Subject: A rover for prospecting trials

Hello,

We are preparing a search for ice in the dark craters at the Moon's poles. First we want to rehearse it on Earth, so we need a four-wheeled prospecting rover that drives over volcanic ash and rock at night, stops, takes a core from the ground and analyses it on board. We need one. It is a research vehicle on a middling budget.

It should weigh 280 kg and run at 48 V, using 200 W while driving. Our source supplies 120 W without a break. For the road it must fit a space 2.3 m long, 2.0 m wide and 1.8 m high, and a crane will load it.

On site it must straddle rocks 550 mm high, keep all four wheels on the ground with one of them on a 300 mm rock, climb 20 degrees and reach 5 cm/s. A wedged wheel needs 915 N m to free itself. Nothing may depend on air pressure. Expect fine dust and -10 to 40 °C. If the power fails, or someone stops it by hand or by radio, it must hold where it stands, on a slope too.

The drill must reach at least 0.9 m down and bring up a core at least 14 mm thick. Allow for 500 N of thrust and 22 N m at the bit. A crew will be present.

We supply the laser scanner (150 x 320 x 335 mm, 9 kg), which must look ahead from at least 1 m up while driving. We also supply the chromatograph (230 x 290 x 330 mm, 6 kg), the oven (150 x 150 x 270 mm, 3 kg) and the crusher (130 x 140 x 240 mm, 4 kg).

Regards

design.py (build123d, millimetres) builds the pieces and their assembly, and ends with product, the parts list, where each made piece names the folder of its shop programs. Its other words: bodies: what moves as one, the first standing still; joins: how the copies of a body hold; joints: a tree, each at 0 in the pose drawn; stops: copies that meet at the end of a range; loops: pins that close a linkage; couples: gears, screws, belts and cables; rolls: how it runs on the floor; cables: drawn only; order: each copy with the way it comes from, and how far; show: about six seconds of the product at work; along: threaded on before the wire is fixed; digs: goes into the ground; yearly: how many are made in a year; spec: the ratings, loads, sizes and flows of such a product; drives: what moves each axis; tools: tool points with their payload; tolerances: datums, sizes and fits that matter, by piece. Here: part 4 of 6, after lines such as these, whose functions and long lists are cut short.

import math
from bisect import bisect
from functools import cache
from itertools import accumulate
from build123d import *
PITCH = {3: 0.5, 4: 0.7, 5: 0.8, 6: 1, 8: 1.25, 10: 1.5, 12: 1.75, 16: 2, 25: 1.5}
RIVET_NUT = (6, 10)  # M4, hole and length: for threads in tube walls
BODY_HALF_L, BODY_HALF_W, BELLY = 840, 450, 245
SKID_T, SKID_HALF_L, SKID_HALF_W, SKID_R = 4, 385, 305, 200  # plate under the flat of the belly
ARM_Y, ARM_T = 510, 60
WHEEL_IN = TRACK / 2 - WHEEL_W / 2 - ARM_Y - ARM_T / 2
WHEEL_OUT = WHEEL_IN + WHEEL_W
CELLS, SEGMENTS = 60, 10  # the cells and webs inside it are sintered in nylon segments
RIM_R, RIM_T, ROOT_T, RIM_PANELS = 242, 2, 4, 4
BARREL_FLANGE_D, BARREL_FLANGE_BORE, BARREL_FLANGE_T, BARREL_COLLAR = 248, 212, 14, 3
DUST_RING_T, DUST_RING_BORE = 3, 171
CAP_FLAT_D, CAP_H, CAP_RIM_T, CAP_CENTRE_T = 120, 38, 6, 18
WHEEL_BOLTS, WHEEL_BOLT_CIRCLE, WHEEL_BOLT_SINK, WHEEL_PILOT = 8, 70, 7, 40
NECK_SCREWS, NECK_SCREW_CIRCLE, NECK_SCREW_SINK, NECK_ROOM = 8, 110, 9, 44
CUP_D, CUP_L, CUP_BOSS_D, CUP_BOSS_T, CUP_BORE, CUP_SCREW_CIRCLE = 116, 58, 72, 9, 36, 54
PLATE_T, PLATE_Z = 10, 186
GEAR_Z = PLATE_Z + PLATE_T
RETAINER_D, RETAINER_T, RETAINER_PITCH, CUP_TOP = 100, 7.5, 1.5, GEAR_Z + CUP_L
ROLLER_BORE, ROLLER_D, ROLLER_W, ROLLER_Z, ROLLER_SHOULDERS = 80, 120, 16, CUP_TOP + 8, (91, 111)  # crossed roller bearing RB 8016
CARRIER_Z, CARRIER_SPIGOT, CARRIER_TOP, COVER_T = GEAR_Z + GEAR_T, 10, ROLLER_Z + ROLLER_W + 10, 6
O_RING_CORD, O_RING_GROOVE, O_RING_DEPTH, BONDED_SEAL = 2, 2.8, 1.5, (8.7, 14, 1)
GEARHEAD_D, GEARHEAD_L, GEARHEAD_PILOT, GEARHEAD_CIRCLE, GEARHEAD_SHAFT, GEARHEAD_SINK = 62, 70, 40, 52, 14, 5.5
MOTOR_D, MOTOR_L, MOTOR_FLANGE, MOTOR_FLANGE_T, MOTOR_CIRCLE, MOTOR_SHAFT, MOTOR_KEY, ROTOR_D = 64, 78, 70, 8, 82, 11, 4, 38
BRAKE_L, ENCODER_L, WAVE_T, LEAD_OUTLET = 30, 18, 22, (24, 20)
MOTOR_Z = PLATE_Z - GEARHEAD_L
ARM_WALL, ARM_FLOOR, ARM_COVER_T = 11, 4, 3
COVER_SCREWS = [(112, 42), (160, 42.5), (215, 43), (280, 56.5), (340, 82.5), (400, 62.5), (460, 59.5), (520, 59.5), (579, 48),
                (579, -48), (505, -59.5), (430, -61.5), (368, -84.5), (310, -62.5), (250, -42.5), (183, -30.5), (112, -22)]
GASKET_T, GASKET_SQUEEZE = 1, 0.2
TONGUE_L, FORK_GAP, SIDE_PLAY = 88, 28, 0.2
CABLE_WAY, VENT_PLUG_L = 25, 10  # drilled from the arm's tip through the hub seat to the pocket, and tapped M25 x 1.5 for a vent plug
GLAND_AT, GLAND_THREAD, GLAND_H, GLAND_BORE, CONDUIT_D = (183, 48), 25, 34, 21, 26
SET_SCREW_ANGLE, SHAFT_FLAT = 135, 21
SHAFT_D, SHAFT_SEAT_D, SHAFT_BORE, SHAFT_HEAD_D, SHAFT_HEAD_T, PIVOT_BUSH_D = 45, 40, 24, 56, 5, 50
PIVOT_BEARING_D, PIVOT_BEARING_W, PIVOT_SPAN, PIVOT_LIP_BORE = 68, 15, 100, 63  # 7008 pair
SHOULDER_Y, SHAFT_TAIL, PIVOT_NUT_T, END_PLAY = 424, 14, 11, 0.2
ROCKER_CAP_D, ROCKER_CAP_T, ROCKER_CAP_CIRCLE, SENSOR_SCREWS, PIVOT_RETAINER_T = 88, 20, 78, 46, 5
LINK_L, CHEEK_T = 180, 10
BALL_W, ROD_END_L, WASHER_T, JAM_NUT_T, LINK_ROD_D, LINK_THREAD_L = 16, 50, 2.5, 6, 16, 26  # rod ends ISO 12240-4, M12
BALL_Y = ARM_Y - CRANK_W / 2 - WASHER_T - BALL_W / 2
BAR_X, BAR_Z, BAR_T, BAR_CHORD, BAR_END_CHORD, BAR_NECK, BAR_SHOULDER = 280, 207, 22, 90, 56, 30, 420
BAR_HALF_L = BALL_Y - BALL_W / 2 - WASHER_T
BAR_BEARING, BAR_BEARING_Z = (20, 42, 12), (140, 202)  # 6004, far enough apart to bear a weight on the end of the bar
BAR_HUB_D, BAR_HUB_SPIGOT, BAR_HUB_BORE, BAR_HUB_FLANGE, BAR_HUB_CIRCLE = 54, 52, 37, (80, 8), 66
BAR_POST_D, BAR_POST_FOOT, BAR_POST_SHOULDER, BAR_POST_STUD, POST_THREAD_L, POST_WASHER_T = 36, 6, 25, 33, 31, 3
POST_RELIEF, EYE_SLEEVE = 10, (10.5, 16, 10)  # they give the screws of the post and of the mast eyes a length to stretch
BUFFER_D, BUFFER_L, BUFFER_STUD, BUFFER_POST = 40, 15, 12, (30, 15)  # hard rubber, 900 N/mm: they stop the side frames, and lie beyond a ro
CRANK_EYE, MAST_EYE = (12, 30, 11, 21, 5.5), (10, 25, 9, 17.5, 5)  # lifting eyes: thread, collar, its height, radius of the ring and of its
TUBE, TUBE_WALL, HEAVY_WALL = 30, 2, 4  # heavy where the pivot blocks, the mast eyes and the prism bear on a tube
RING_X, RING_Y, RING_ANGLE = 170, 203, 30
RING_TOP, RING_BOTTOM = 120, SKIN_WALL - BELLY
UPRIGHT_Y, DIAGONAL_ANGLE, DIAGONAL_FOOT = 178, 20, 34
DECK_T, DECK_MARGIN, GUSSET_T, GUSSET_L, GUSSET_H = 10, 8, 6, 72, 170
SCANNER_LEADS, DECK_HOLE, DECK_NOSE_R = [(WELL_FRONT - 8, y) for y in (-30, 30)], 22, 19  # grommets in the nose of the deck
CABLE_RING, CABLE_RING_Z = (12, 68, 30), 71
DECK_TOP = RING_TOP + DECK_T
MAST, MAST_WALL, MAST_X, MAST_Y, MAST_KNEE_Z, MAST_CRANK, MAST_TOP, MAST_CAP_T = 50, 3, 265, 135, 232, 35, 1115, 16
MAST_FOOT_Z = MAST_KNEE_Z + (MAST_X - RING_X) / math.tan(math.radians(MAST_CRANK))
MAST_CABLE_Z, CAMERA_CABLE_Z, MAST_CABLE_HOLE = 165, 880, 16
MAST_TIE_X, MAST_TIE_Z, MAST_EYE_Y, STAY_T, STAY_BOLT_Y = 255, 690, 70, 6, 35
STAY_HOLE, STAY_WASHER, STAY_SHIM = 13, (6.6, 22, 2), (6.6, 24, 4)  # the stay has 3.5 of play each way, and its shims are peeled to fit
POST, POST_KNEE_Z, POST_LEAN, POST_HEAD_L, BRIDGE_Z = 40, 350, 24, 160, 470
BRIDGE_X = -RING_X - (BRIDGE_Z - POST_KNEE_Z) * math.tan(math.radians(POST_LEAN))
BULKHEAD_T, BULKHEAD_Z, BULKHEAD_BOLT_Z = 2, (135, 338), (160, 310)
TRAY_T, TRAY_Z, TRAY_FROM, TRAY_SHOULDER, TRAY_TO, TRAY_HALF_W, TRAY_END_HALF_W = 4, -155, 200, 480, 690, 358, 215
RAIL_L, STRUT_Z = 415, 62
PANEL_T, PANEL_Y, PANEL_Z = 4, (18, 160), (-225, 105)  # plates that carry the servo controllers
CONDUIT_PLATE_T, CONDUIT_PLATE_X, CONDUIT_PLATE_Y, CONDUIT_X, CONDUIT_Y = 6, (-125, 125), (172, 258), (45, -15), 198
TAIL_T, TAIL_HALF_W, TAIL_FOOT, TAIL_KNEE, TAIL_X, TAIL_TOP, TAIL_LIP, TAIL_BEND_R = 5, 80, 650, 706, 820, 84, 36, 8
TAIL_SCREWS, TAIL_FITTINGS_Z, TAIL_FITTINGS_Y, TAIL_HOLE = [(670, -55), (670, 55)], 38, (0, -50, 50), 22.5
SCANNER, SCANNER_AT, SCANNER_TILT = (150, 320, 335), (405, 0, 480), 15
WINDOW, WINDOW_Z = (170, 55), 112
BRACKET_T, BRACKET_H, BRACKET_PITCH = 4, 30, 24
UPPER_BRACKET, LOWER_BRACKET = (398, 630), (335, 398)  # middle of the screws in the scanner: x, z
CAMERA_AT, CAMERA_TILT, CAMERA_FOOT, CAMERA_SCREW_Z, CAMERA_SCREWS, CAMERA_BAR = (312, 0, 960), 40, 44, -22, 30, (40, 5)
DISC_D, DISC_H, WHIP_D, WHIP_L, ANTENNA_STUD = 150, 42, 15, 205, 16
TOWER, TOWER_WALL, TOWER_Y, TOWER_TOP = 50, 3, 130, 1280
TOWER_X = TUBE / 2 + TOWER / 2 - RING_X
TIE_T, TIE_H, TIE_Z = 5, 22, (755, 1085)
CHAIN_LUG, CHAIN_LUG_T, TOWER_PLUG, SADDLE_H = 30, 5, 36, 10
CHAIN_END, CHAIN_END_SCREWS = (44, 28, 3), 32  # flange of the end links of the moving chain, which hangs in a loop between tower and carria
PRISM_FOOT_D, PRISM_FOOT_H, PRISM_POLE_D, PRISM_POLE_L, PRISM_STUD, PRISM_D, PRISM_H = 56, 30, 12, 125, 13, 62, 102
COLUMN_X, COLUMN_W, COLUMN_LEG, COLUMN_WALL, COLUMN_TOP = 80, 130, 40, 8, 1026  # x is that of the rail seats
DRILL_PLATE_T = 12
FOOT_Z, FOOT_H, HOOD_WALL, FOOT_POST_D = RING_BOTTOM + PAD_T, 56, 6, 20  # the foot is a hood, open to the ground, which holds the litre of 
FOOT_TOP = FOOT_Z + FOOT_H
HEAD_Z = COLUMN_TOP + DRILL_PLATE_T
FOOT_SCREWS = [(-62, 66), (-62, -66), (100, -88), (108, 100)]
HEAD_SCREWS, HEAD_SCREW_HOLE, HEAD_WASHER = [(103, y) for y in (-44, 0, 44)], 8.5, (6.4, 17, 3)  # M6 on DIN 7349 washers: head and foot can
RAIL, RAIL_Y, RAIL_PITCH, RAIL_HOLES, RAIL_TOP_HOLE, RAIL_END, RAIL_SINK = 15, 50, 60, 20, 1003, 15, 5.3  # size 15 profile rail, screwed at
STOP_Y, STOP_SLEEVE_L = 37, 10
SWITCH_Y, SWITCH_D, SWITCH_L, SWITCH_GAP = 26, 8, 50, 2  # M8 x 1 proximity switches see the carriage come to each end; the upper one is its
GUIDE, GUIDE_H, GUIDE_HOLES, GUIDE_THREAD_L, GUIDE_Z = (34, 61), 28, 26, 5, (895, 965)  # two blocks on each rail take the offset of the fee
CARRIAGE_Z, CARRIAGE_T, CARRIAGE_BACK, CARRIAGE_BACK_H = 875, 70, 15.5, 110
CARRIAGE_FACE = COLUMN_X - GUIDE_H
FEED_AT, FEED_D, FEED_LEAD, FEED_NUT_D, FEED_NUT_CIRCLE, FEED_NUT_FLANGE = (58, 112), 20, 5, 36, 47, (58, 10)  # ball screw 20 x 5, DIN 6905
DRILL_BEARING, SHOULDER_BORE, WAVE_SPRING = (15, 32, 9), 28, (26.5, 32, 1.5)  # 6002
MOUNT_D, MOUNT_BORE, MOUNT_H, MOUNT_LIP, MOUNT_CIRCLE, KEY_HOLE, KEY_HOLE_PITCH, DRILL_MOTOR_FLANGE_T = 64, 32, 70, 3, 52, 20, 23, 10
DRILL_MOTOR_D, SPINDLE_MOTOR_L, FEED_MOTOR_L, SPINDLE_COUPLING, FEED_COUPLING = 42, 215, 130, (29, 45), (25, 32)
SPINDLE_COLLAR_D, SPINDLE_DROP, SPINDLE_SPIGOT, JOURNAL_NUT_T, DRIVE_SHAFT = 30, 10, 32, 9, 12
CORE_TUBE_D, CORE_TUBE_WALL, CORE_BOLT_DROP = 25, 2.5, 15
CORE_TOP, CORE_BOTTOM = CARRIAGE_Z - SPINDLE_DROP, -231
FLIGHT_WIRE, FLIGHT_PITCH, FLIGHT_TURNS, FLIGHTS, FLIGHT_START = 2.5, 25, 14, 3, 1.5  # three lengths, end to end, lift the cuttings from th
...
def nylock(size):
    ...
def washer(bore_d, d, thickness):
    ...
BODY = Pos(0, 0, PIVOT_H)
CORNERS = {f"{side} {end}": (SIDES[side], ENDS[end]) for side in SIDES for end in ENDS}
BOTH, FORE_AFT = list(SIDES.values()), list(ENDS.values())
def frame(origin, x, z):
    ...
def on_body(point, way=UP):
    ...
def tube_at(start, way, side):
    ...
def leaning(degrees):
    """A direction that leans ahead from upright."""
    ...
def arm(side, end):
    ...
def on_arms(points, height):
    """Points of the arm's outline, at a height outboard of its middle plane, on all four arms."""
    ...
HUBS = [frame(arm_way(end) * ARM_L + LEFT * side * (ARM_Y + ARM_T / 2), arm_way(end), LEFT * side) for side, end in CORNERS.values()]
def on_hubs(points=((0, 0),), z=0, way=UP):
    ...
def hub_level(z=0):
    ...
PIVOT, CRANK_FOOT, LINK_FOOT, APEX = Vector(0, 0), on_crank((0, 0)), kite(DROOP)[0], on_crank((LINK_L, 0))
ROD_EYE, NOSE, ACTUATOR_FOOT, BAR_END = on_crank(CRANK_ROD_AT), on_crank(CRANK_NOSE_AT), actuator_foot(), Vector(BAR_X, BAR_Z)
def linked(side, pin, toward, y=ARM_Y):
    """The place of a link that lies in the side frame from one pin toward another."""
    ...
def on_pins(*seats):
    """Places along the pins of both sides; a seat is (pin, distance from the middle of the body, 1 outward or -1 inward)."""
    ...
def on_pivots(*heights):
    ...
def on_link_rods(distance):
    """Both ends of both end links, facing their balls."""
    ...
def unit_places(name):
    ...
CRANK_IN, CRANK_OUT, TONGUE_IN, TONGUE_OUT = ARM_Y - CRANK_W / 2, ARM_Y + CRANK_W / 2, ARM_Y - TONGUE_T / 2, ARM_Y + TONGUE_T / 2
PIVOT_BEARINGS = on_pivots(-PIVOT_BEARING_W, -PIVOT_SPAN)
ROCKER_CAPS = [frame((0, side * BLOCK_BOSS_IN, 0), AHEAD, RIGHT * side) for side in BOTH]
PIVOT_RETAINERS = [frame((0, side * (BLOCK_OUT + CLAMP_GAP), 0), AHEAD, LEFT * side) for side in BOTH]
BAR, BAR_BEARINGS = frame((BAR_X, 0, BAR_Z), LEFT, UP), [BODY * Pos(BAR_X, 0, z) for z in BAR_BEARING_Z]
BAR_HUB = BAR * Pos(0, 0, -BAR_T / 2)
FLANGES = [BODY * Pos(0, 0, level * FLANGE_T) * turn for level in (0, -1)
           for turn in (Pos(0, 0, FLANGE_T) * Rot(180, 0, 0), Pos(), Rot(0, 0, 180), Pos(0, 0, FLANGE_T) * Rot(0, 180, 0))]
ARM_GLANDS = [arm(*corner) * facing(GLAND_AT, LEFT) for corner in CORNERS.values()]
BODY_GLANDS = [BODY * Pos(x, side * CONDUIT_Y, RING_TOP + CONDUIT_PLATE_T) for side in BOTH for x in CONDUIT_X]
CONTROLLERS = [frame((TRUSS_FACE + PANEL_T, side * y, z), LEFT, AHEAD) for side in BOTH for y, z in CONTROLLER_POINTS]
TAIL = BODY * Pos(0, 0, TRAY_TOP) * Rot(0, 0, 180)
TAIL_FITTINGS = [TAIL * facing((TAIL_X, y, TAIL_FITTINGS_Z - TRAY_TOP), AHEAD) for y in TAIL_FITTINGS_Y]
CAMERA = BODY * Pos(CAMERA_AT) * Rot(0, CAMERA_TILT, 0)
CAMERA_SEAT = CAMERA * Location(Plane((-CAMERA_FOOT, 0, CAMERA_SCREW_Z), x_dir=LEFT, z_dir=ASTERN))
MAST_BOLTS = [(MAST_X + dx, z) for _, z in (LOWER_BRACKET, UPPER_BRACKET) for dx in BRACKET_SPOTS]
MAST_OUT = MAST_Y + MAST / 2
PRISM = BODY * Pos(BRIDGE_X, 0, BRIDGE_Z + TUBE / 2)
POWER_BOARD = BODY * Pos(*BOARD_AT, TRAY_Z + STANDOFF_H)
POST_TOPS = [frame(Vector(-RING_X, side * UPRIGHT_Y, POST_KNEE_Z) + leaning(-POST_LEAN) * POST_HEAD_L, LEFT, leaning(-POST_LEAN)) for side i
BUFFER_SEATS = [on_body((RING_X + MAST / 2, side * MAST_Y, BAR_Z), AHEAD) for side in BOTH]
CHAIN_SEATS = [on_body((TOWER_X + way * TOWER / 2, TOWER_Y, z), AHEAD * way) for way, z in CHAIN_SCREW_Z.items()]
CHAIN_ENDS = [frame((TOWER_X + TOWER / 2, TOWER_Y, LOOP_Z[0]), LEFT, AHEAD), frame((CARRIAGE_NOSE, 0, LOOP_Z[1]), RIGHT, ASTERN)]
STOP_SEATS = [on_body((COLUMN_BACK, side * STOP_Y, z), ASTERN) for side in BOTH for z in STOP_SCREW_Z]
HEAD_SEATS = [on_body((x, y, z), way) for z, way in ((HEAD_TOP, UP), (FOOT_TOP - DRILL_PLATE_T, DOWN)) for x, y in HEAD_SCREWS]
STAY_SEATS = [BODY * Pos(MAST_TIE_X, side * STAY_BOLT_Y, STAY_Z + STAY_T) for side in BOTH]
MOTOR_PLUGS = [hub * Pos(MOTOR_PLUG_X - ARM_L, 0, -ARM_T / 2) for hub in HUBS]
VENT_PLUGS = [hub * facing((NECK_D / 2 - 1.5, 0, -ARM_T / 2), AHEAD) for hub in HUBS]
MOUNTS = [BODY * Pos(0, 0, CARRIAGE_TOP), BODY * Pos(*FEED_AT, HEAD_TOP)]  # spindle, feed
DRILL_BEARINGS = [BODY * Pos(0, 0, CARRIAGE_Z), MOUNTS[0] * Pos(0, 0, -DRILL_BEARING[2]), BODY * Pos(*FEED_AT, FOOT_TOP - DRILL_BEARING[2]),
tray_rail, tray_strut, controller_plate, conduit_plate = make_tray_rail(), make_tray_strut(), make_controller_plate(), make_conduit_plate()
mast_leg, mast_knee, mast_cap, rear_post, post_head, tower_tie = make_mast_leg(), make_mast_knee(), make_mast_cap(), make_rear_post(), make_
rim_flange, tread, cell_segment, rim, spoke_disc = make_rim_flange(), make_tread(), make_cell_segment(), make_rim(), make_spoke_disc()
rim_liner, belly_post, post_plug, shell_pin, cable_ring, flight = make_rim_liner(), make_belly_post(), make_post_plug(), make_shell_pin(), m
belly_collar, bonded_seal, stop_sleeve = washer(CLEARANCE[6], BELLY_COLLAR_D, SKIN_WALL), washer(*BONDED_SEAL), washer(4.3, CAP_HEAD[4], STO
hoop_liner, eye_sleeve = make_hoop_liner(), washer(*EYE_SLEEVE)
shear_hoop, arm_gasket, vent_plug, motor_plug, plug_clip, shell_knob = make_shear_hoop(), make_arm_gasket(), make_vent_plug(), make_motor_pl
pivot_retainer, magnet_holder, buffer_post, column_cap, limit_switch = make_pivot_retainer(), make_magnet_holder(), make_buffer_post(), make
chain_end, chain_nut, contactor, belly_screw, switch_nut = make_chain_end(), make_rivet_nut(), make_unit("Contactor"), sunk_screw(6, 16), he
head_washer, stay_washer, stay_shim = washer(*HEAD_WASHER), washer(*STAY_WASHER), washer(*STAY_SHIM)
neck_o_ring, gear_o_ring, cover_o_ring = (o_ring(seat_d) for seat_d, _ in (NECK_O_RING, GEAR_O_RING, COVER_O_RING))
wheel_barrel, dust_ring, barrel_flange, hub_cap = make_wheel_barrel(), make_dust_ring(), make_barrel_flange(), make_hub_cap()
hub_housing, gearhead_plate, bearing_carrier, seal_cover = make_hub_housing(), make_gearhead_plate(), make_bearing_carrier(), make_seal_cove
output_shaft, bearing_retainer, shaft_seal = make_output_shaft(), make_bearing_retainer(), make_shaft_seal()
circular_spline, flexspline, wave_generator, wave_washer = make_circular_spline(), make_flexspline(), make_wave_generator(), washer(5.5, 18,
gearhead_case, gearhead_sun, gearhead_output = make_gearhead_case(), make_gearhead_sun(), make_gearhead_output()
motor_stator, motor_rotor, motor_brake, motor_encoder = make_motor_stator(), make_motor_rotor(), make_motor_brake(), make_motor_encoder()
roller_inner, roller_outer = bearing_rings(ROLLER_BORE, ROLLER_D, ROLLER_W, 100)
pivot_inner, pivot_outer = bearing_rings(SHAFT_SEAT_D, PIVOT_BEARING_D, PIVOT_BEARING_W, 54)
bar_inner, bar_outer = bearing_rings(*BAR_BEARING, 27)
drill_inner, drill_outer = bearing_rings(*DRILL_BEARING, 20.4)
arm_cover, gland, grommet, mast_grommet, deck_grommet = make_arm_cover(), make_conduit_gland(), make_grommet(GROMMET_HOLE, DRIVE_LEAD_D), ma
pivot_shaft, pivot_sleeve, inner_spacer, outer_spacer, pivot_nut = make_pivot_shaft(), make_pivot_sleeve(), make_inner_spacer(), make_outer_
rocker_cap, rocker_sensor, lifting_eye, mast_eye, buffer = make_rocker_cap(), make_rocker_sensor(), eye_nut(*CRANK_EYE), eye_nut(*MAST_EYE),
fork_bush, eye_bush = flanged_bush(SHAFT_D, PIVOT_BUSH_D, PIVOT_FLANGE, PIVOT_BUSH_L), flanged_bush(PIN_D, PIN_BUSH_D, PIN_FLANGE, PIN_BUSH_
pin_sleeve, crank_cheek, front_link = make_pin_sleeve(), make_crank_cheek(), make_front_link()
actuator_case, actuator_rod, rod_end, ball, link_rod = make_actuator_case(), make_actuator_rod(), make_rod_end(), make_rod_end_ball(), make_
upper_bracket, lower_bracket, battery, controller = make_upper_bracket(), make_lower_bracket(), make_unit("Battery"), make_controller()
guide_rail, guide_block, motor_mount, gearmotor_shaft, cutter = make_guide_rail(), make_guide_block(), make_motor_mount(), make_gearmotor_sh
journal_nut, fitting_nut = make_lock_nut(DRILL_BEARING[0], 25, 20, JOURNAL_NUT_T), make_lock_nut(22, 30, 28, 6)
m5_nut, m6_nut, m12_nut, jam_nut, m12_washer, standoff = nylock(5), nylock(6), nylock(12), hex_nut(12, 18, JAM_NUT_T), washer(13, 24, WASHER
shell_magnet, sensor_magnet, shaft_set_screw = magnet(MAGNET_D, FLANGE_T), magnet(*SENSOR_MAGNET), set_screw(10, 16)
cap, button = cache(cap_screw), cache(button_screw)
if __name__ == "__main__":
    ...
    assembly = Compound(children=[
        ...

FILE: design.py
        BODY * Pos(0, 0, TRAY_Z) * make_front_tray(),  # Front tray-1
        BODY * Pos(0, 0, TRAY_Z) * Rot(0, 0, 180) * make_rear_tray(),  # Rear tray-1
        *[tube_at((end * TRUSS_FACE, side * UPRIGHT_Y, STRUT_Z), (end, 0, -1), (end, 0, 1)) * tray_strut for end in FORE_AFT for side in BOTH],  # Tray strut
        frame((TRUSS_FACE, GUSSET_T / 2, RING_TOP), AHEAD, RIGHT) * make_gusset(),  # Gusset-1
        BODY * Pos(0, 0, RING_TOP) * make_deck(),  # Deck-1
        *[frame((0, 0, RING_TOP + CONDUIT_PLATE_T * (side < 0)), AHEAD, UP * side) * conduit_plate for side in BOTH],  # Conduit plate
        *[tube_at((RING_X, side * MAST_Y, DECK_TOP), UP, AHEAD) * mast_leg for side in BOTH],  # Mast leg
        *[at * buffer_post for at in BUFFER_SEATS],  # Buffer post
        *[tube_at((RING_X, side * MAST_Y, MAST_KNEE_Z), leaning(MAST_CRANK), leaning(MAST_CRANK + 90)) * mast_knee for side in BOTH],  # Mast knee
        tube_at((MAST_X, -MAST_Y, MAST_FOOT_Z), UP, AHEAD) * make_right_mast(),  # Right mast-1
        tube_at((MAST_X, MAST_Y, MAST_FOOT_Z), UP, AHEAD) * make_left_mast(),  # Left mast-1
        *[BODY * Pos(MAST_X, side * MAST_Y, MAST_TOP - MAST_CAP_T) * mast_cap for side in BOTH],  # Mast cap
        tube_at((MAST_TIE_X, -MAST_GAP / 2, MAST_TIE_Z), LEFT, ASTERN) * make_mast_tie(),  # Mast tie-1
        CAMERA_SEAT * make_camera_bar(),  # Camera bar-1
        *[tube_at((-RING_X, side * UPRIGHT_Y, RING_TOP), UP, ASTERN) * rear_post for side in BOTH],  # Rear post
        *[tube_at((-RING_X, side * UPRIGHT_Y, POST_KNEE_Z), leaning(-POST_LEAN), leaning(-POST_LEAN - 90)) * post_head for side in BOTH],  # Post head
        tube_at((BRIDGE_X, -POST_GAP / 2, BRIDGE_Z), LEFT, ASTERN) * make_bridge(),  # Bridge-1
        tube_at((TOWER_X, TOWER_Y, FOOT_Z), UP, AHEAD) * make_tower(),  # Tower-1
        *[frame((0, TOWER_Y + TOWER / 2 + TIE_T, z), AHEAD, RIGHT) * tower_tie for z in TIE_Z],  # Tower tie
        # ---- skins
        BODY * make_front_shell(),  # Front shell-1
        BODY * Rot(0, 0, 180) * make_rear_shell(),  # Rear shell-1
        BODY * Rot(180, 0, 0) * make_underbody(),  # Underbody-1
        *[at * rim_flange for at in FLANGES],  # Rim flange

        *[at * Pos(spot) * shell_magnet for at in FLANGES for spot in MAGNETS],  # Shell magnet
        *[BODY * Pos(end * SHELL_PIN[0], side * SHELL_PIN[1], 0) * shell_pin for end in FORE_AFT for side in BOTH],  # Shell pin
        *[BODY * Pos(x, y, -BELLY) * belly_collar for x, y in BELLY_FIXINGS],  # Belly collar
        BODY * Rot(180, 0, 0) * Pos(0, 0, BELLY) * make_skid_plate(),  # Skid plate-1
        *[on_body((x, y, -BELLY - SKID_T), DOWN) * belly_screw for x, y in BELLY_FIXINGS],  # Belly screw
        *[BODY * at * shell_knob for at in shell_knobs()],  # Shell knob
        *[at * post_plug for at in POST_TOPS],  # Post plug
        frame((-RING_X - POST / 2, 0, 0), RIGHT, ASTERN) * make_bulkhead(),  # Bulkhead-1
        *[on_body((TUBE_WALL - RING_X - POST / 2, side * UPRIGHT_Y, z), AHEAD) * cap(5, 12) for side in BOTH for z in BULKHEAD_BOLT_Z],  # Bulkhead bolt
        *[on_body((-RING_X - POST / 2 - BULKHEAD_T, side * UPRIGHT_Y, z), ASTERN) * m5_nut for side in BOTH for z in BULKHEAD_BOLT_Z],  # Bulkhead nut
        # ---- wheels
        *[at * tread for at in hub_level(WHEEL_IN)],  # Tread
        *[at * shear_hoop for at in hub_level(WHEEL_IN)],  # Shear hoop
        *[at * hoop_liner for at in hub_level(WHEEL_IN)],  # Hoop liner
        *[at * Rot(0, 0, 360 * k / SEGMENTS) * cell_segment for at in hub_level(WHEEL_IN) for k in range(SEGMENTS)],  # Cell segment
        *[at * rim_liner for at in hub_level(WHEEL_IN)],  # Rim liner
        *[at * Rot(0, 0, 360 * (k + 1) / RIM_PANELS) * rim for at in hub_level(WHEEL_IN) for k in range(RIM_PANELS)],  # Rim
        *[at * Pos(0, 0, z) * Rot(0, 0, turn) * spoke_disc for at in hub_level(WHEEL_IN) for turn, z in DISC_SEATS],  # Spoke disc
        *[at * wheel_barrel for at in hub_level(WHEEL_IN + DUST_RING_T)],  # Wheel barrel
        *[at * dust_ring for at in hub_level(WHEEL_IN)],  # Dust ring
        *[at * barrel_flange for at in hub_level(WHEEL_OUT - BARREL_FLANGE_T)],  # Barrel flange
        *[at * hub_cap for at in hub_level(WHEEL_OUT)],  # Hub cap
        *[at * button(6, 16) for at in on_hubs(CAP_SCREW_POINTS, WHEEL_OUT + CAP_RIM_T)],  # Hub cap screw
        *[at * cap(10, 30) for at in on_hubs(WHEEL_BOLT_POINTS, WHEEL_OUT + CAP_H - WHEEL_BOLT_SINK)],  # Wheel bolt
        # ---- hub drives
        *[at * hub_housing for at in HUBS],  # Hub housing
        *[at * neck_o_ring for at in hub_level(NECK_O_RING[1])],  # Neck O-ring
        *[at * cap(8, 70) for at in on_hubs(NECK_SCREW_POINTS, NECK_SCREW_SINK - ARM_T, DOWN)],  # Neck screw
        *[at * motor_stator for at in HUBS],  # Motor stator
        *[at * motor_rotor for at in HUBS],  # Motor rotor
        *[at * motor_brake for at in HUBS],  # Motor brake
        *[at * motor_encoder for at in HUBS],  # Motor encoder
        *[at * motor_plug for at in MOTOR_PLUGS],  # Motor plug
        *[at * plug_clip for at in MOTOR_PLUGS],  # Plug clip
        *[at * cap(5, 16) for at in on_hubs(MOTOR_SCREW_POINTS, MOTOR_Z - MOTOR_FLANGE_T, DOWN)],  # Motor screw
        *[at * gearhead_case for at in HUBS],  # Gearhead case
        *[at * gearhead_sun for at in HUBS],  # Gearhead sun
        *[at * gearhead_output for at in HUBS],  # Gearhead output
        *[at * gearhead_plate for at in HUBS],  # Gearhead plate
        *[at * cap(5, 12) for at in on_hubs(GEARHEAD_SCREW_POINTS, GEAR_Z - GEARHEAD_SINK)],  # Gearhead screw
        *[at * wave_generator for at in HUBS],  # Wave generator
        *[at * wave_washer for at in hub_level(WAVE_Z + WAVE_T)],  # Shaft end washer
        *[at * cap(5, 12) for at in hub_level(WAVE_Z + WAVE_T + 2)],  # Shaft end screw with thread lock
        *[at * circular_spline for at in HUBS],  # Circular spline
        *[at * flexspline for at in HUBS],  # Flexspline
        *[at * cap(10, 25) for at in on_hubs(CUP_SCREW_POINTS, CUP_TOP - CUP_BOSS_T, DOWN)],  # Cup screw
        *[at * bearing_retainer for at in HUBS],  # Bearing retainer
        *[at * roller_inner for at in hub_level(ROLLER_Z)],  # Wheel bearing inner ring
        *[at * roller_outer for at in hub_level(ROLLER_Z)],  # Wheel bearing outer ring
        *[at * bearing_carrier for at in HUBS],  # Bearing carrier
        *[at * gear_o_ring for at in hub_level(GEAR_O_RING[1])],  # O-ring
        *[at * cover_o_ring for at in hub_level(COVER_O_RING[1])],  # Cover O-ring
        *[at * output_shaft for at in HUBS],  # Output shaft
        *[at * seal_cover for at in HUBS],  # Seal cover
        *[at * cap(5, 16) for at in on_hubs(COVER_SCREW_POINTS, COVER_TOP)],  # Presser screw
        *[at * shaft_seal for at in HUBS],  # Shaft seal
        *[at * bonded_seal for at in on_hubs(GEAR_SCREW_POINTS, CARRIER_TOP)],  # Bonded seal
        *[at * cap(8, 120) for at in on_hubs(GEAR_SCREW_POINTS, CARRIER_TOP + BONDED_SEAL[2])],  # Gear screw
        # ---- side frames
        arm(-1, 1) * make_right_front_arm(),  # Right front arm-1
        arm(-1, -1) * make_right_rear_arm(),  # Right rear arm-1
        arm(1, 1) * make_left_front_arm(),  # Left front arm-1
        arm(1, -1) * make_left_rear_arm(),  # Left rear arm-1
        *[arm(side, end) * Pos(0, 0, COVER_SEAT if side != end else -COVER_SEAT - GASKET_T) * arm_gasket for side, end in CORNERS.values()],  # Arm gasket
        *[arm(side, end) * Pos(0, 0, ARM_T / 2 - ARM_COVER_T if side != end else -ARM_T / 2) * arm_cover for side, end in CORNERS.values()],  # Arm cover
        *[at * vent_plug for at in VENT_PLUGS],  # Vent plug
        *[at * button(4, 12) for at in on_arms(COVER_SCREWS, ARM_T / 2)],  # Cover screw with thread lock
        *[at * gland for at in ARM_GLANDS],  # Arm gland
        *[arm(side, -1) * GROMMET_SEAT * grommet for side in BOTH],  # Arm grommet
        *[at * fork_bush for at in on_pins((PIVOT, ARM_Y - FORK_GAP / 2, 1), (PIVOT, ARM_Y + FORK_GAP / 2, -1))],  # Fork bush
        *[at * eye_bush for at in on_pins(*[(pin, y, way) for pin in (CRANK_FOOT, ACTUATOR_FOOT) for y, way in ((TONGUE_IN, -1), (TONGUE_OUT, 1))])],  # Arm bush
        *[at * pivot_shaft for at in on_pivots(0)],  # Pivot shaft
        *[arm(side, -1) * facing(polar(SHAFT_FLAT + 16, SET_SCREW_ANGLE), polar(1, SET_SCREW_ANGLE)) * shaft_set_screw for side in BOTH],  # Shaft set screw
        *[at * pivot_sleeve for at in on_pivots(0)],  # Pivot sleeve
        *[at * pivot_inner for at in PIVOT_BEARINGS],  # Pivot bearing inner ring
        *[at * pivot_outer for at in PIVOT_BEARINGS],  # Pivot bearing outer ring
        *[at * inner_spacer for at in on_pivots(PIVOT_BEARING_W - PIVOT_SPAN)],  # Inner spacer
        *[at * outer_spacer for at in on_pivots(PIVOT_BEARING_W - PIVOT_SPAN)],  # Outer spacer
        *[at * pivot_retainer for at in PIVOT_RETAINERS],  # Pivot retainer
        *[at * Pos(x, y, PIVOT_RETAINER_T) * cap(4, 16) for at in PIVOT_RETAINERS for x, y in ROCKER_CAP_POINTS],  # Retainer screw
        *[at * Rot(180, 0, 0) * pivot_nut for at in on_pivots(-PIVOT_SPAN)],  # Pivot nut
        *[at * Rot(180, 0, 0) * magnet_holder for at in on_pivots(-PIVOT_SPAN - SHAFT_TAIL)],  # Magnet holder
        *[at * sensor_magnet for at in on_pivots(-PIVOT_SPAN - SHAFT_TAIL)],  # Sensor magnet
        *[at * rocker_cap for at in ROCKER_CAPS],  # Rocker cap
        *[at * Pos(x, y, ROCKER_CAP_T) * cap(4, 30) for at in ROCKER_CAPS for x, y in ROCKER_CAP_POINTS],  # Rocker cap screw
        *[at * Pos(0, 0, ROCKER_CAP_T) * rocker_sensor for at in ROCKER_CAPS],  # Rocker sensor
        *[at * Pos(x, y, ROCKER_CAP_T + 3) * button(4, 10) for at in ROCKER_CAPS for x, y in SENSOR_POINTS],  # Sensor screw
        *[linked(side, CRANK_FOOT, APEX, y) * Pos(0, 0, -CHEEK_T / 2) * crank_cheek for side in BOTH for y in (CRANK_IN + CHEEK_T / 2, CRANK_OUT - CHEEK_T / 2)],  # Crank cheek
        *[linked(side, LINK_FOOT, APEX) * front_link for side in BOTH],  # Front link
        *[at * eye_bush for at in on_pins(*[(pin, y, way) for pin in (LINK_FOOT, APEX) for y, way in ((TONGUE_IN, -1), (TONGUE_OUT, 1))])],  # Link bush
        *[linked(side, ACTUATOR_FOOT, ROD_EYE) * actuator_case for side in BOTH],  # Actuator case
        *[linked(side, ROD_EYE, ROD_EYE * 2 - ACTUATOR_FOOT) * actuator_rod for side in BOTH],  # Actuator rod
        *[at * pin_sleeve for at in on_pins(*[(pin, ARM_Y - FORK_GAP / 2, 1) for pin in (CRANK_FOOT, APEX, ROD_EYE, NOSE, ACTUATOR_FOOT, LINK_FOOT)])],  # Pin sleeve
        *[at * cap(12, 65) for at in on_pins((CRANK_FOOT, CRANK_IN, -1), (APEX, CRANK_OUT, 1), (ROD_EYE, CRANK_OUT, 1), (ACTUATOR_FOOT, CRANK_OUT, 1))],  # Pin bolt
        *[at * cap(12, 80) for at in on_pins((LINK_FOOT, ARM_Y + ARM_T / 2, 1))],  # Arm pin bolt
        *[at * m12_nut for at in on_pins((APEX, CRANK_IN, -1), (ROD_EYE, CRANK_IN, -1), (ACTUATOR_FOOT, CRANK_IN, -1), (LINK_FOOT, ARM_Y - ARM_T / 2, -1))],  # Pin nut
        *[linked(side, CRANK_FOOT, CRANK_FOOT + AHEAD, CRANK_OUT) * Rot(90 + 90 * side, 0, 0) * lifting_eye for side in BOTH],  # Lifting eye
        # ---- differencing linkage
        BODY * Pos(BAR_X, 0, DECK_TOP) * make_bar_post(),  # Bar post-1
        on_body((BAR_X, 0, RING_TOP), DOWN) * nylock(16),  # Post nut-1
        *[at * bar_inner for at in BAR_BEARINGS],  # Bar bearing inner ring
        *[at * bar_outer for at in BAR_BEARINGS],  # Bar bearing outer ring
        BAR_HUB * make_bar_hub(),  # Bar hub-1
        *[BAR_HUB * facing((x, y, -BAR_HUB_FLANGE[1]), DOWN) * cap(6, 20) for x, y in BAR_HUB_POINTS],  # Bar hub screw
        BAR * make_differencing_bar(),  # Differencing bar-1
        *[BAR * at * button(5, 10) for at in BAR_EDGE_SEATS],  # Bar edge screw
        BAR_BEARINGS[0] * Pos(0, 0, BAR_BEARING[2]) * make_post_sleeve(),  # Post sleeve-1
        BODY * Pos(BAR_X, 0, BAR_BEARING_TOP) * make_post_washer(),  # Post washer-1
        BODY * Pos(BAR_X, 0, BAR_BEARING_TOP + POST_WASHER_T) * cap(10, 30),  # Post screw-1
        *[at * Pos(0, 0, BUFFER_POST[1]) * buffer for at in BUFFER_SEATS],  # Buffer
        *[at * link_rod for at in on_link_rods(0)[1::2]],  # Link rod
        *[at * jam_nut for at in on_link_rods(END_LINK_L / 2 - ROD_END_L - JAM_NUT_T)],  # Jam nut
        *[linked(side, *ends, BALL_Y) * rod_end for side in BOTH for ends in ((NOSE, BAR_END), (BAR_END, NOSE))],  # Rod end
        *[at * ball for at in on_pins((NOSE, BALL_Y, 1), (BAR_END, BALL_Y, 1))],  # Rod end ball
        *[at * m12_washer for at in on_pins((NOSE, CRANK_IN, -1), (BAR_END, BAR_HALF_L, 1))],  # Ball washer
        *[at * cap(12, 90) for at in on_pins((NOSE, BALL_Y - BALL_W / 2, -1))],  # Nose bolt
        *[at * m12_nut for at in on_pins((NOSE, CRANK_OUT, 1))],  # Nose nut
        *[at * cap(12, 40) for at in on_pins((BAR_END, BALL_Y + BALL_W / 2, 1))],  # Bar end screw
        # ---- drill
        BODY * Pos(COLUMN_BACK, 0, 0) * make_drill_column(),  # Drill column-1
        BODY * Pos(0, 0, FOOT_TOP) * make_drill_foot(),  # Drill foot-1
        *[BODY * Pos(0, 0, z) * column_cap for z in (COLUMN_TOP, FOOT_TOP)],  # Column cap
        BODY * Pos(0, 0, STAY_Z) * make_drill_stay(),  # Drill stay-1
        BODY * Pos(0, 0, FOOT_TOP) * make_guide_bush(),  # Guide bush-1
        BODY * Pos(0, 0, FOOT_TOP - DRILL_PLATE_T) * make_flight_brush(),  # Flight brush-1
        *[BODY * Pos(x, y, FOOT_TOP) * cap(8, 65) for x, y in FOOT_SCREWS],  # Foot screw
        *[on_body((MAST_TIE_X, side * STAY_BOLT_Y, TIE_TOP - HEAVY_WALL), DOWN) * cap(6, 25) for side in BOTH],  # Stay bolt
        *[BODY * Pos(MAST_TIE_X, side * STAY_BOLT_Y, TIE_TOP) * stay_shim for side in BOTH],  # Stay shim
        *[at * stay_washer for at in STAY_SEATS],  # Stay washer
        *[at * Pos(0, 0, STAY_WASHER[2]) * m6_nut for at in STAY_SEATS],  # Stay nut
        *[frame((COLUMN_X, side * RAIL_Y, 0), UP, ASTERN) * guide_rail for side in BOTH],  # Guide rail
        *[frame((COLUMN_X, side * RAIL_Y, z), UP, ASTERN) * guide_block for side in BOTH for z in GUIDE_Z],  # Guide block
        *[on_body((COLUMN_X - RAIL + RAIL_SINK, side * RAIL_Y, z), ASTERN) * cap(4, 16) for side in BOTH for z in RAIL_SCREW_Z],  # Rail screw
        *[at * stop_sleeve for at in STOP_SEATS],  # Stop sleeve
        *[at * Pos(0, 0, STOP_SLEEVE_L) * cap(4, 16) for at in STOP_SEATS],  # Stop screw
        *[on_body((CARRIAGE_FACE + SWITCH_GAP, SWITCH_Y, z), ASTERN) * limit_switch for z in SWITCH_Z],  # Limit switch
        *[on_body((COLUMN_BACK + COLUMN_WALL, SWITCH_Y, z), AHEAD) * switch_nut for z in SWITCH_Z],  # Switch nut
        BODY * Pos(0, 0, CARRIAGE_Z) * make_carriage(),  # Carriage-1
        *[on_body((CARRIAGE_FACE - CARRIAGE_BACK, side * RAIL_Y + y, z + dz), ASTERN) * cap(4, 20) for side in BOTH for z in GUIDE_Z for y, dz in GUIDE_POINTS],  # Guide screw
        BODY * Pos(*FEED_AT, 0) * make_feed_screw(),  # Feed screw-1
        BODY * Pos(*FEED_AT, CARRIAGE_TOP) * make_feed_nut(),  # Feed nut-1
        *[BODY * Pos(x, y, CARRIAGE_TOP + FEED_NUT_FLANGE[1]) * cap(6, 20) for x, y in about_feed(FEED_NUT_POINTS)],  # Feed nut screw
        BODY * Pos(0, 0, HEAD_Z) * make_feed_head(),  # Feed head-1
        *[at * head_washer for at in HEAD_SEATS],  # Head washer
        *[at * Pos(0, 0, HEAD_WASHER[2]) * cap(6, 25) for at in HEAD_SEATS],  # Head screw
        *[at * drill_inner for at in DRILL_BEARINGS],  # Drill bearing inner ring
        *[at * drill_outer for at in DRILL_BEARINGS],  # Drill bearing outer ring
        DRILL_BEARINGS[2] * Pos(0, 0, -WAVE_SPRING[2]) * washer(*WAVE_SPRING),  # Wave spring-1
        *[at * journal_nut for at in MOUNTS],  # Journal nut
        MOUNTS[0] * Pos(0, 0, MOUNT_H / 2) * coupling(*SPINDLE_COUPLING, [0]),  # Spindle coupling-1
        MOUNTS[1] * Pos(0, 0, MOUNT_H / 2) * coupling(*FEED_COUPLING, [-5, 5]),  # Feed coupling-1
        *[at * motor_mount for at in MOUNTS],  # Motor mount
        MOUNTS[0] * Pos(0, 0, MOUNT_H) * gearmotor(SPINDLE_MOTOR_L),  # Spindle motor-1
        MOUNTS[0] * Pos(0, 0, MOUNT_H) * gearmotor_shaft,  # Spindle motor shaft-1
        MOUNTS[1] * Pos(0, 0, MOUNT_H) * gearmotor(FEED_MOTOR_L),  # Feed motor-1
        MOUNTS[1] * Pos(0, 0, MOUNT_H) * gearmotor_shaft,  # Feed motor shaft-1
        *[at * Pos(x, y, MOUNT_H + DRILL_MOTOR_FLANGE_T) * cap(5, 90) for at in MOUNTS for x, y in MOUNT_POINTS],  # Mount screw
        BODY * Pos(0, 0, CARRIAGE_Z) * make_spindle(),  # Spindle-1
        BODY * Pos(0, 0, CORE_BOTTOM) * make_core_tube(),  # Core tube-1
        *[BODY * Pos(0, 0, CORE_BOTTOM + FLIGHT_START + k * FLIGHT_TURNS * FLIGHT_PITCH) * flight for k in range(FLIGHTS)],  # Flight
        BODY * Pos(0, 0, CORE_BOTTOM + CROWN_SPIGOT) * make_core_catcher(),  # Core catcher-1
        BODY * Pos(0, 0, CORE_BOTTOM) * make_crown(),  # Crown-1
        *[BODY * Rot(0, 0, 360 * k / CUTTERS) * Pos((CROWN_BORE + CROWN_D) / 4, 0, CORE_BOTTOM - CROWN_H + GULLET_DEPTH) * cutter for k in range(CUTTERS)],  # Cutter
        on_body((0, CORE_TUBE_D / 2, CORE_TOP - CORE_BOLT_DROP), LEFT) * cap(6, 35),  # Core bolt-1
        on_body((0, -CORE_TUBE_D / 2, CORE_TOP - CORE_BOLT_DROP), RIGHT) * m6_nut,  # Core nut-1
        BODY * Pos(TOWER_X, TOWER_Y, TOWER_TOP) * make_tower_cap(),  # Tower cap-1
        BODY * Pos(TOWER_X, TOWER_Y, TOWER_TOP + SADDLE_H) * make_cable_chain(),  # Cable chain-1
        *[at * chain_nut for at in CHAIN_SEATS + [CHAIN_ENDS[0] * Pos(point) for point in CHAIN_END_POINTS]],  # Chain nut
        *[at * Pos(0, 0, CHAIN_LUG_T) * button(4, 10) for at in CHAIN_SEATS],  # Chain screw
        *[at * chain_end for at in CHAIN_ENDS],  # Chain end
        *[at * Pos(x, y, CHAIN_END[2]) * button(4, 10) for at in CHAIN_ENDS for x, y in CHAIN_END_POINTS],  # Chain end screw
        # ---- mast equipment
        BODY * SCANNER_PLACE * make_scanner(),  # Scanner-1
        BODY * SCANNER_PLACE * Location(Plane.YZ.offset(SCANNER[0] / 2 - 4)) * Pos(0, WINDOW_Z) * make_scanner_window(),  # Scanner window-1
        *[frame((MAST_X, side * MAST_OUT, UPPER_BRACKET[1]), AHEAD, LEFT * side) * upper_bracket for side in BOTH],  # Upper bracket
        *[frame((MAST_X, side * MAST_OUT, LOWER_BRACKET[1]), AHEAD, LEFT * side) * lower_bracket for side in BOTH],  # Lower bracket
        *[on_body((x, side * (MAST_OUT + BRACKET_T), z), LEFT * side) * button(5, 12) for side in BOTH for x, z in SCANNER_SCREWS],  # Scanner screw
        *[on_body((x, side * (MAST_OUT - MAST_WALL), z), RIGHT * side) * cap(5, 16) for side in BOTH for x, z in MAST_BOLTS],  # Mast bolt
        *[on_body((x, side * (MAST_OUT + BRACKET_T), z), LEFT * side) * m5_nut for side in BOTH for x, z in MAST_BOLTS],  # Mast nut
        *[frame((MAST_TIE_X, side * MAST_EYE_Y, TIE_TOP), LEFT, UP) * mast_eye for side in BOTH],  # Mast eye
        *[on_body((MAST_TIE_X, side * MAST_EYE_Y, TIE_TOP - HEAVY_WALL), DOWN) * eye_sleeve for side in BOTH],  # Eye sleeve
        *[on_body((MAST_TIE_X, side * MAST_EYE_Y, TIE_TOP - HEAVY_WALL - EYE_SLEEVE[2]), DOWN) * cap(10, 25) for side in BOTH],  # Eye bolt
        CAMERA * make_camera_head(),  # Camera head-1
        CAMERA * make_camera_base(),  # Camera base-1
        *[CAMERA_SEAT * Pos(x, y, CAMERA_BAR[1]) * button(5, 12) for x, y in corners_of(CAMERA_SCREWS, 0)],  # Camera screw
        BODY * Pos(MAST_X, -MAST_Y, MAST_TOP) * make_disc_antenna(),  # Disc antenna-1
        BODY * Pos(MAST_X, MAST_Y, MAST_TOP) * make_whip_antenna(),  # Whip antenna-1
        *[on_body((x - MAST / 2, side * MAST_Y, z), ASTERN) * mast_grommet for side in BOTH for x, z in ((RING_X, MAST_CABLE_Z), (MAST_X, CAMERA_CABLE_Z))],  # Mast grommet
        PRISM * make_prism_foot(),  # Prism foot-1
        PRISM * facing((0, 0, -HEAVY_WALL), DOWN) * cap(8, 16),  # Prism screw with thread lock-1
        PRISM * Pos(0, 0, PRISM_FOOT_H) * make_prism_pole(),  # Prism pole-1
        PRISM * Pos(0, 0, PRISM_FOOT_H + PRISM_POLE_L) * make_prism_holder(),  # Prism holder-1
        PRISM * Pos(0, 0, PRISM_FOOT_H + PRISM_POLE_L) * make_prism_glass(),  # Prism glass-1

        # ---- electrics and payload
        *[at * battery for at in unit_places("Battery")],  # Battery
        unit_places("Generator simulator")[0] * make_unit("Generator simulator"),  # Generator simulator-1
        unit_places("Computer")[0] * make_unit("Computer"),  # Computer-1
        unit_places("Converter")[0] * make_unit("Converter"),  # Converter-1
        *[at * contactor for at in unit_places("Contactor")],  # Contactor
        unit_places("Precharge module")[0] * make_unit("Precharge module"),  # Precharge module-1
        unit_places("Safety relay")[0] * make_unit("Safety relay"),  # Safety relay-1
        unit_places("Drive fuse box")[0] * make_unit("Drive fuse box"),  # Drive fuse box-1
        unit_places("Inertial unit")[0] * make_unit("Inertial unit"),  # Inertial unit-1
        unit_places("Radio")[0] * make_unit("Radio"),  # Radio-1
        unit_places("Fuse box")[0] * make_unit("Fuse box"),  # Fuse box-1
        unit_places("Chromatograph")[0] * make_unit("Chromatograph"),  # Chromatograph-1
        unit_places("Crusher")[0] * make_crusher(),  # Crusher-1
        BODY * CHUTE * make_sample_chute(),  # Sample chute-1
        BODY * CHUTE * Pos(0, 0, CHUTE_TO) * make_chute_cap(),  # Chute cap-1
        unit_places("Crusher")[0] * INLET_SCREW_SEAT * Pos(0, 0, 6) * set_screw(5, 6),  # Chute screw-1
        unit_places("Oven")[0] * with_port("Oven"),  # Oven-1
        *[on_body((x, y, TRAY_Z), DOWN) * button(5, 12) for x, y in unit_screws(UNITS)],  # Unit screw
        *[at * controller for at in CONTROLLERS],  # Servo controller
        *[at * facing((x, y, -PANEL_T), DOWN) * button(4, 10) for at in CONTROLLERS for x, y in CONTROLLER_FEET],  # Controller screw
        *[BODY * Pos(x, y, TRAY_Z) * standoff for x, y in BOARD_POINTS],  # Standoff
        POWER_BOARD * make_power_board(),  # Power board-1
        *[POWER_BOARD * Pos(x, y, BOARD_T) * cap(3, 8) for x, y in corners_of(*BOARD_HOLES)],  # Board screw
        *[at * gland for at in BODY_GLANDS],  # Body gland
        *[BODY * Pos(x, y, DECK_TOP) * deck_grommet for x, y in SCANNER_LEADS],  # Deck grommet
        *[frame((end * RING_X, side * (UPRIGHT_Y + TUBE / 2), CABLE_RING_Z), AHEAD, LEFT * side) * cable_ring for end, side in ((1, -1), (1, 1), (-1, 1))],  # Cable ring
        TAIL * make_tail_panel(),  # Tail panel-1
        *[TAIL * Pos(x, y, TAIL_T) * button(5, 16) for x, y in TAIL_SCREWS],  # Tail bolt
        *[TAIL * facing((x, y, -TRAY_T), DOWN) * m5_nut for x, y in TAIL_SCREWS],  # Tail nut
        TAIL_FITTINGS[0] * make_stop_button(),  # Stop button-1
        TAIL_FITTINGS[1] * make_main_switch(),  # Main switch-1
        TAIL_FITTINGS[2] * make_charge_socket(),  # Charge socket-1
        *[at * facing((0, 0, -TAIL_T), DOWN) * fitting_nut for at in TAIL_FITTINGS],  # Fitting nut
    ])


# ================================================================ PRODUCT
def copies(piece, count=1, group=0):
    """The names of one group's copies, when each group has count of them."""
    return [f"{piece}-{group * count + k + 1}" for k in range(count)]


def numbered(piece, *numbers):
    return [f"{piece}-{k}" for k in numbers]


def kit(group, *pieces):
    """A group's copies of several pieces: a name, or (name, count)."""
    return [copy for piece in pieces for copy in (copies(piece, 1, group) if isinstance(piece, str) else copies(*piece, group))]


def xyz(value):
    return [round(v, 4) for v in (value.position if isinstance(value, Location) else Vector(value))]


def axis_of(place):
    return Plane(place).z_dir


def made(material, finish, *pieces):
    return {piece: {"folder": piece.lower().replace(" ", "_"), "material": material, "finish": finish} for piece in pieces}


def standard(code, *pieces):
    return {piece: {"bought": code} for piece in pieces}


def bought(code, grams, finish, material="steel", threads=()):
    return {"bought": code, "grams": grams, "finish": finish, "material": material, **({"threads": list(threads)} if threads else {})}


def thread(size, start, way, length, male=False, pitch=None):
    return {"male": male, "d": size, "pitch": pitch or PITCH[size], "from": xyz(start), "to": xyz(Vector(start) + Vector(way) * length)}


def feet(size, points, z, way, length):
    return [thread(size, (x, y, z), way, length) for x, y in points]


def unit(name, code, grams, finish):
    return {name: bought(code, grams, finish, "aluminium", feet(5, corners_of(*UNITS[name][2]), 0, UP, 10))}


def joined(kind, firsts, seconds):
    """Each of the first copies with its share of the second."""
    count = max(len(firsts), len(seconds))
    return [[firsts[k * len(firsts) // count], seconds[k * len(seconds) // count], kind] for k in range(count)]


def put(names, way=None, travel=None, **more):
    return {"put": [names] if isinstance(names, str) else names, **({"from": xyz(way), "travel": travel} if way else {}), **more}


def moved(names, *moves):
    return put(names, path=[xyz(move) for move in moves])


def group(name, *steps):
    return {"group": name, "steps": list(steps)}


AL, AL_SHEET, AL_HARD = "aluminium 6061-T6", "aluminium 5052-H32", "aluminium 7075-T6"
BLACK, GOLD, DARK = "#1d1e21 anodised aluminium", "#d8cc9a paint", "#34363b anodised aluminium"
MOTOR = "brushless servo motor 48 V 300 W, 1 N m rated, 3.5 N m peak at 25 A, with 48 V spring brake, encoder and flying lead"
GEARHEAD, STRAIN_WAVE = "planetary gearbox 62 mm 5:1, 20 N m peak", "strain wave gear set, size 45, 80:1, 1200 N m momentary peak"
ACTUATOR = "linear actuator 48 V 120 W, 6800 N, ball screw with brake, position sensor and end switches, stroke 220"
SPINDLE_MOTOR, FEED_MOTOR = "brushless gear motor 48 V 250 W, 120 rpm, 15 N m, with encoder", "brushless gear motor 48 V 60 W, 120 rpm, 2 N m, with brake and encoder"
WHEEL_BEARING, PIVOT_BEARING = "crossed roller bearing RB 8016, 80 x 120 x 16", "angular contact ball bearing 7008, sealed, for matched pairs, 40 x 68 x 15"
GUIDEWAY, BALL_SCREW, ROD_END = "profile rail guide, size 15, 1170 long, with two sealed blocks", "ball screw 20 x 5 with flange nut and finished ends", "rod end ISO 12240-4, M12 female"
SCANNER_UNIT, CAMERA_UNIT, PRISM_UNIT = "scanning laser range finder 24 V 60 W", "pan and tilt camera 24 V 8 W", "360 degree survey prism"
GLAND = bought("conduit gland M25 x 1.5 for braided conduit 26", 60, "stainless steel", "stainless steel", [thread(GLAND_THREAD, (0, 0, 0), DOWN, 8, True)])
FITTING_THREAD = [thread(22, (0, 0, 0), DOWN, 14, True, 1)]
ANTENNA_THREAD = [thread(16, (0, 0, 0), DOWN, ANTENNA_STUD, True)]

# Every screw without a lock nut is set with medium thread lock, or has a nylon patch where it passes ABS; only three of their names say so. The cup screws are of class 12.9
PIECES = {
    **made(AL, "aluminium", "Pivot block", "Cross tube", "Corner tube", "Upright", "Diagonal", "Drill pad", "Controller plate", "Tray rail", "Front tray", "Rear tray", "Tray strut",
           "Gusset", "Deck", "Conduit plate", "Mast leg", "Mast knee", "Right mast", "Left mast", "Mast cap", "Mast tie", "Camera bar", "Rear post", "Post head", "Bridge", "Tower", "Tower tie",
           "Upper bracket", "Lower bracket", "Drill column", "Drill foot", "Column cap", "Drill stay", "Carriage", "Feed head", "Prism foot", "Gearhead plate", "Pivot sleeve",
           "Inner spacer", "Outer spacer", "Barrel flange", "Belly post", "Buffer post", "Magnet holder", "Sample chute", "Post sleeve"),
    **made(AL_SHEET, "aluminium", "Spoke disc", "Wheel barrel", "Tail panel"), **made(AL_SHEET, GOLD, "Rim"),
    **made(AL, "#d8cc9a anodised aluminium", "Shear hoop"),
    **made(AL_SHEET, "black paint", "Bulkhead", "Dust ring"), **made(AL_SHEET, BLACK, "Arm cover"),
    **made(AL_HARD, BLACK, "Right front arm", "Right rear arm", "Left front arm", "Left rear arm", "Crank cheek", "Front link", "Differencing bar"),
    **made(AL, BLACK, "Hub housing", "Bearing carrier", "Seal cover", "Motor mount", "Pivot retainer", "Bar hub", "Skid plate"),
    **made(AL, DARK, "Hub cap"),
    **made(AL, "#2a8f96 anodised aluminium", "Rocker cap"),
    **made("alloy steel 42CrMo4", "zinc steel", "Pivot shaft", "Output shaft", "Bar post", "Prism pole"),
    **made("alloy steel 42CrMo4", "steel", "Bearing retainer", "Crown"),
    **made("case-hardening steel 16MnCr5", "steel", "Pin sleeve"),
    **made("stainless steel 304", "stainless steel", "Link rod", "Post washer", "Spindle", "Core tube", "Flight"),
    **made("ABS", "glossy black plastic", "Front shell", "Rear shell", "Underbody", "Rim flange"),
    **made("PA12", GOLD, "Cell segment"),
    **made("PA12", "black paint", "Tower cap"),
    **made("leather", "#45423a leather", "Tread"),
    **made("rubber NBR", "black rubber", "Rim liner", "Hoop liner", "Arm gasket"),
    **made("phosphor bronze", "bronze", "Guide bush"),
    **made("FR4", "green", "Power board"),
    "Motor stator": bought(MOTOR, 1050, "black paint"), "Motor rotor": bought(MOTOR, 400, "steel"),
    "Motor brake": bought(MOTOR, 350, "steel"), "Motor encoder": bought(MOTOR, 100, "black plastic"),
    "Gearhead case": bought(GEARHEAD, 700, "steel", threads=feet(5, GEARHEAD_SCREW_POINTS, PLATE_Z, DOWN, 10) + feet(5, MOTOR_SCREW_POINTS, MOTOR_Z, UP, 12)),
    "Gearhead sun": bought(GEARHEAD, 130, "steel"), "Gearhead output": bought(GEARHEAD, 300, "steel", threads=feet(5, [(0, 0)], WAVE_Z + WAVE_T - 0.5, DOWN, 13)),
    "Circular spline": bought(STRAIN_WAVE, 1050, "steel"), "Flexspline": bought(STRAIN_WAVE, 370, "steel"), "Wave generator": bought(STRAIN_WAVE, 880, "steel"),
    "Wheel bearing inner ring": bought(WHEEL_BEARING, 320, "steel"), "Wheel bearing outer ring": bought(WHEEL_BEARING, 380, "steel"),
    "Pivot bearing inner ring": bought(PIVOT_BEARING, 85, "steel"), "Pivot bearing outer ring": bought(PIVOT_BEARING, 105, "steel"),
    "Shaft seal": bought("rotary shaft seal NBR 90 x 110 x 8", 40, "black rubber", "rubber NBR"),
    "Shaft end washer": bought("washer ISO 7094 M5, 18 x 2", 4, "zinc steel"),
    "Fork bush": bought("flanged dry bush 45 x 50 x 16, flange 58 x 2.5, PTFE lined", 55, "bronze", "bronze"),
    **dict.fromkeys(["Arm bush", "Link bush"], bought("flanged dry bush 16 x 18 x 12, flange 24 x 1, PTFE lined", 7, "bronze", "bronze")),
    "Pivot nut": bought("lock nut KMK 8 with locking insert, M40 x 1.5", 110, "steel", threads=[thread(SHAFT_SEAT_D, (0, 0, 0), UP, PIVOT_NUT_T, pitch=1.5)]),
    "Journal nut": bought("lock nut KMK 2 with locking insert, M15 x 1", 18, "steel", threads=[thread(15, (0, 0, 0), UP, JOURNAL_NUT_T, pitch=1)]),
    "Fitting nut": bought("ring nut M22 x 1", 8, "black plastic", "PA6", [thread(22, (0, 0, 0), UP, 6, pitch=1)]),
    "Rocker sensor": bought("magnetic angle sensor 5 V, absolute, 14 bit", 35, "black plastic", "PA6"),
    "Actuator case": bought(ACTUATOR, 3200, "black paint", "aluminium"), "Actuator rod": bought(ACTUATOR, 1000, "blackened steel"),
    "Rod end": bought(ROD_END, 90, "zinc steel", threads=[thread(12, (ROD_END_L, 0, 0), ASTERN, 22)]), "Rod end ball": bought(ROD_END, 25, "steel"),
    "Lifting eye": bought("swivel eye nut M12, 750 kg in any direction, whose ring turns free of its nut", 190, "zinc steel", threads=[thread(CRANK_EYE[0], (0, 0, 0), UP, CRANK_EYE[2])]),
    "Mast eye": bought("eye nut DIN 582 M10", 90, "zinc steel", threads=[thread(MAST_EYE[0], (0, 0, 0), UP, 12)]), "Eye sleeve": bought("spacer sleeve 10.5 x 16 x 10", 9, "zinc steel"),
    "Motor plug": bought("sealed inline hybrid connector pair M17, 25 A, keyed", 110, "stainless steel", "brass"),
    "Plug clip": {**bought("self-adhesive clip for 22", 4, "black plastic", "PA6"), "flexible": True},
    "Vent plug": bought("headless vent plug M25 x 1.5 with membrane and thread seal", 5, "black plastic", "PA6", [thread(CABLE_WAY, (0, 0, 0), DOWN, VENT_PLUG_L, True)]),
    "Sensor magnet": bought("disc magnet 6 x 3, magnetised across its diameter", 0.6, "steel", "NdFeB"),
    "Shell knob": bought("knob 16 with stud 6", 3, "aluminium", "aluminium"),
    "Buffer": bought("rubber buffer 40 x 15, 70 Shore A, with M8 stud", 50, "black rubber", "rubber NR", [thread(8, (0, 0, 0), DOWN, BUFFER_STUD, True)]),
    "Arm gland": GLAND, "Body gland": GLAND,
    "Arm grommet": bought("slit sealing grommet for hole 16 and cable 7", 2, "black rubber", "rubber"),
    "Mast grommet": bought("slit cable grommet for hole 16", 2, "black rubber", "rubber"),
    "Deck grommet": bought("slit cable grommet for hole 22", 3, "black rubber", "rubber"), "Cable ring": bought("self-adhesive cable ring 68 x 30", 5, "black plastic", "PA6"),
    "Post plug": bought("ribbed plug for square tube 40 x 2", 8, "black plastic", "LDPE"),
    "Stay washer": bought("washer ISO 7094 M6, 22 x 2", 5, "zinc steel"), "Stay shim": bought("laminated shim washer 6.6 x 24 x 4", 4, "aluminium", "aluminium"),
    "Head washer": bought("thick washer DIN 7349 M6, 17 x 3", 5, "zinc steel"),
    "Chain nut": bought("rivet nut M4 with flush head", 1, "stainless steel", "stainless steel", [thread(4, (0, 0, 0), DOWN, RIVET_NUT[1])]),
    "Belly collar": bought("spacer sleeve 6.6 x 9 x 3", 1, "stainless steel", "stainless steel"), "Bonded seal": bought("bonded seal M8, 8.7 x 14 x 1", 1, "zinc steel"),
    "Shell pin": bought("stepped locating pin 6 and 5 x 9", 2, "stainless steel", "stainless steel"), "Stop sleeve": bought("spacer sleeve 4.3 x 7 x 10", 2, "zinc steel"),
    "Limit switch": bought("inductive proximity switch M8 x 1, 24 V, for all metals, range 4", 25, "stainless steel", "stainless steel", [thread(SWITCH_D, (0, 0, 0), DOWN, SWITCH_L, True, 1)]),
    "Flight brush": bought("inward ring brush 25 x 48 x 6, nylon bristles", 12, "black plastic", "PA6"),
    "Chute cap": bought("push-on cap for tube 25", 4, "black plastic", "LDPE"),
    "Wave spring": bought("wave spring with overlapping ends that clings in a bore of 32, 3 high and 1.5 as fitted", 1, "blackened steel", "spring steel"),  # drawn flat
    "Core catcher": {**bought("basket core catcher for a bore of 21 and a core of 16", 3, "stainless steel", "stainless spring steel 301"), "flexible": True},
    "Guide rail": bought(GUIDEWAY, 1700, "steel"), "Guide block": bought(GUIDEWAY, 180, "steel", threads=feet(4, GUIDE_POINTS, GUIDE_H, DOWN, GUIDE_THREAD_L)),
    "Feed screw": bought(BALL_SCREW, 2600, "steel", threads=[thread(15, (0, 0, HEAD_TOP), UP, JOURNAL_NUT_T + 3, True, 1)]), "Feed nut": bought(BALL_SCREW, 300, "steel"),
    "Spindle coupling": bought("rigid steel clamp coupling 29 x 45, bores 12, 100 N m", 180, "blackened steel"),
    "Feed coupling": bought("flexible beam coupling with clamp hubs, 25 x 32, bores 12, 3 N m", 85, "stainless steel"),
    "Spindle motor": bought(SPINDLE_MOTOR, 1500, "black paint"), "Spindle motor shaft": bought(SPINDLE_MOTOR, 60, "steel"),
    "Feed motor": bought(FEED_MOTOR, 800, "aluminium"), "Feed motor shaft": bought(FEED_MOTOR, 60, "steel"),
    "Cutter": {"bought": "carbide brazing tip 7.5 x 4 x 6", "finish": "blackened steel"},
    "Cable chain": bought("enclosed cable chain 28 x 20, with end lugs", 600, "black plastic", "PA6"),
    "Chain end": bought("flanged end link of an enclosed cable chain 28 x 20, radius 63, 710 long", 15, "black plastic", "PA6"),
    "Scanner": bought(SCANNER_UNIT, 9000, "white paint", "aluminium", [thread(5, p, (0, -math.copysign(1, p.Y), 0), 10) for p in SCANNER_HOLES]),
    "Scanner window": bought(SCANNER_UNIT, 70, "#3c2438 plastic", "glass"),
    "Camera head": bought(CAMERA_UNIT, 500, "aluminium", "aluminium", [thread(5, (-CAMERA_FOOT, y, CAMERA_SCREW_Z), AHEAD, 9) for y, _ in corners_of(CAMERA_SCREWS, 0)]),
    "Camera base": bought(CAMERA_UNIT, 400, "black plastic", "aluminium"),
    "Disc antenna": bought("satellite navigation antenna 5 V, M16 stud", 400, "#ddd6bd plastic", "ABS", ANTENNA_THREAD),
    "Whip antenna": bought("radio antenna 2.4 GHz, M16 stud", 120, "white plastic", "ABS", ANTENNA_THREAD),
    "Prism holder": bought(PRISM_UNIT, 300, "black plastic", "aluminium", [thread(8, (0, 0, 0), UP, PRISM_STUD + 2)]), "Prism glass": bought(PRISM_UNIT, 80, "#b06a3a plastic", "glass"),
    **unit("Battery", "lithium iron phosphate battery 48 V 15 Ah with protection, thermistor and 40 A fuse", 7500, "blue plastic"),
    **unit("Generator simulator", "isotope generator simulator 48 V 120 W with charger", 6000, "aluminium"),
    **unit("Computer", "PC/104 computer 24 V 20 W in a finned case", 1500, "black paint"),
    **unit("Converter", "converter 48 V to 24 V 350 W", 400, "aluminium"),
    **unit("Fuse box", "fuse box 58 V with bus bars, and fuses of 50 A, 10 A and 10 A", 250, "black plastic"),
    **unit("Drive fuse box", "fuse box 58 V 100 A with bus bars, and eight fuses of 15 A", 250, "black plastic"),
    **unit("Precharge module", "precharge module 48 V, 47 ohm, with interlock relay", 120, "black plastic"),
    **unit("Safety relay", "two-channel safety relay 24 V 3 W, with monitored reset and feedback loop", 250, "yellow plastic"),
    **unit("Contactor", "contactor 48 V 100 A with mirror contact, coil 24 V 6 W", 350, "black plastic"),
    **unit("Inertial unit", "inertial unit with satellite receiver 24 V 5 W", 400, "orange paint"),
    **unit("Radio", "radio link 24 V 6 W with two remote stop contacts", 250, "grey paint"),
    **unit("Chromatograph", "gas chromatograph 24 V 40 W", 6000, "aluminium"),
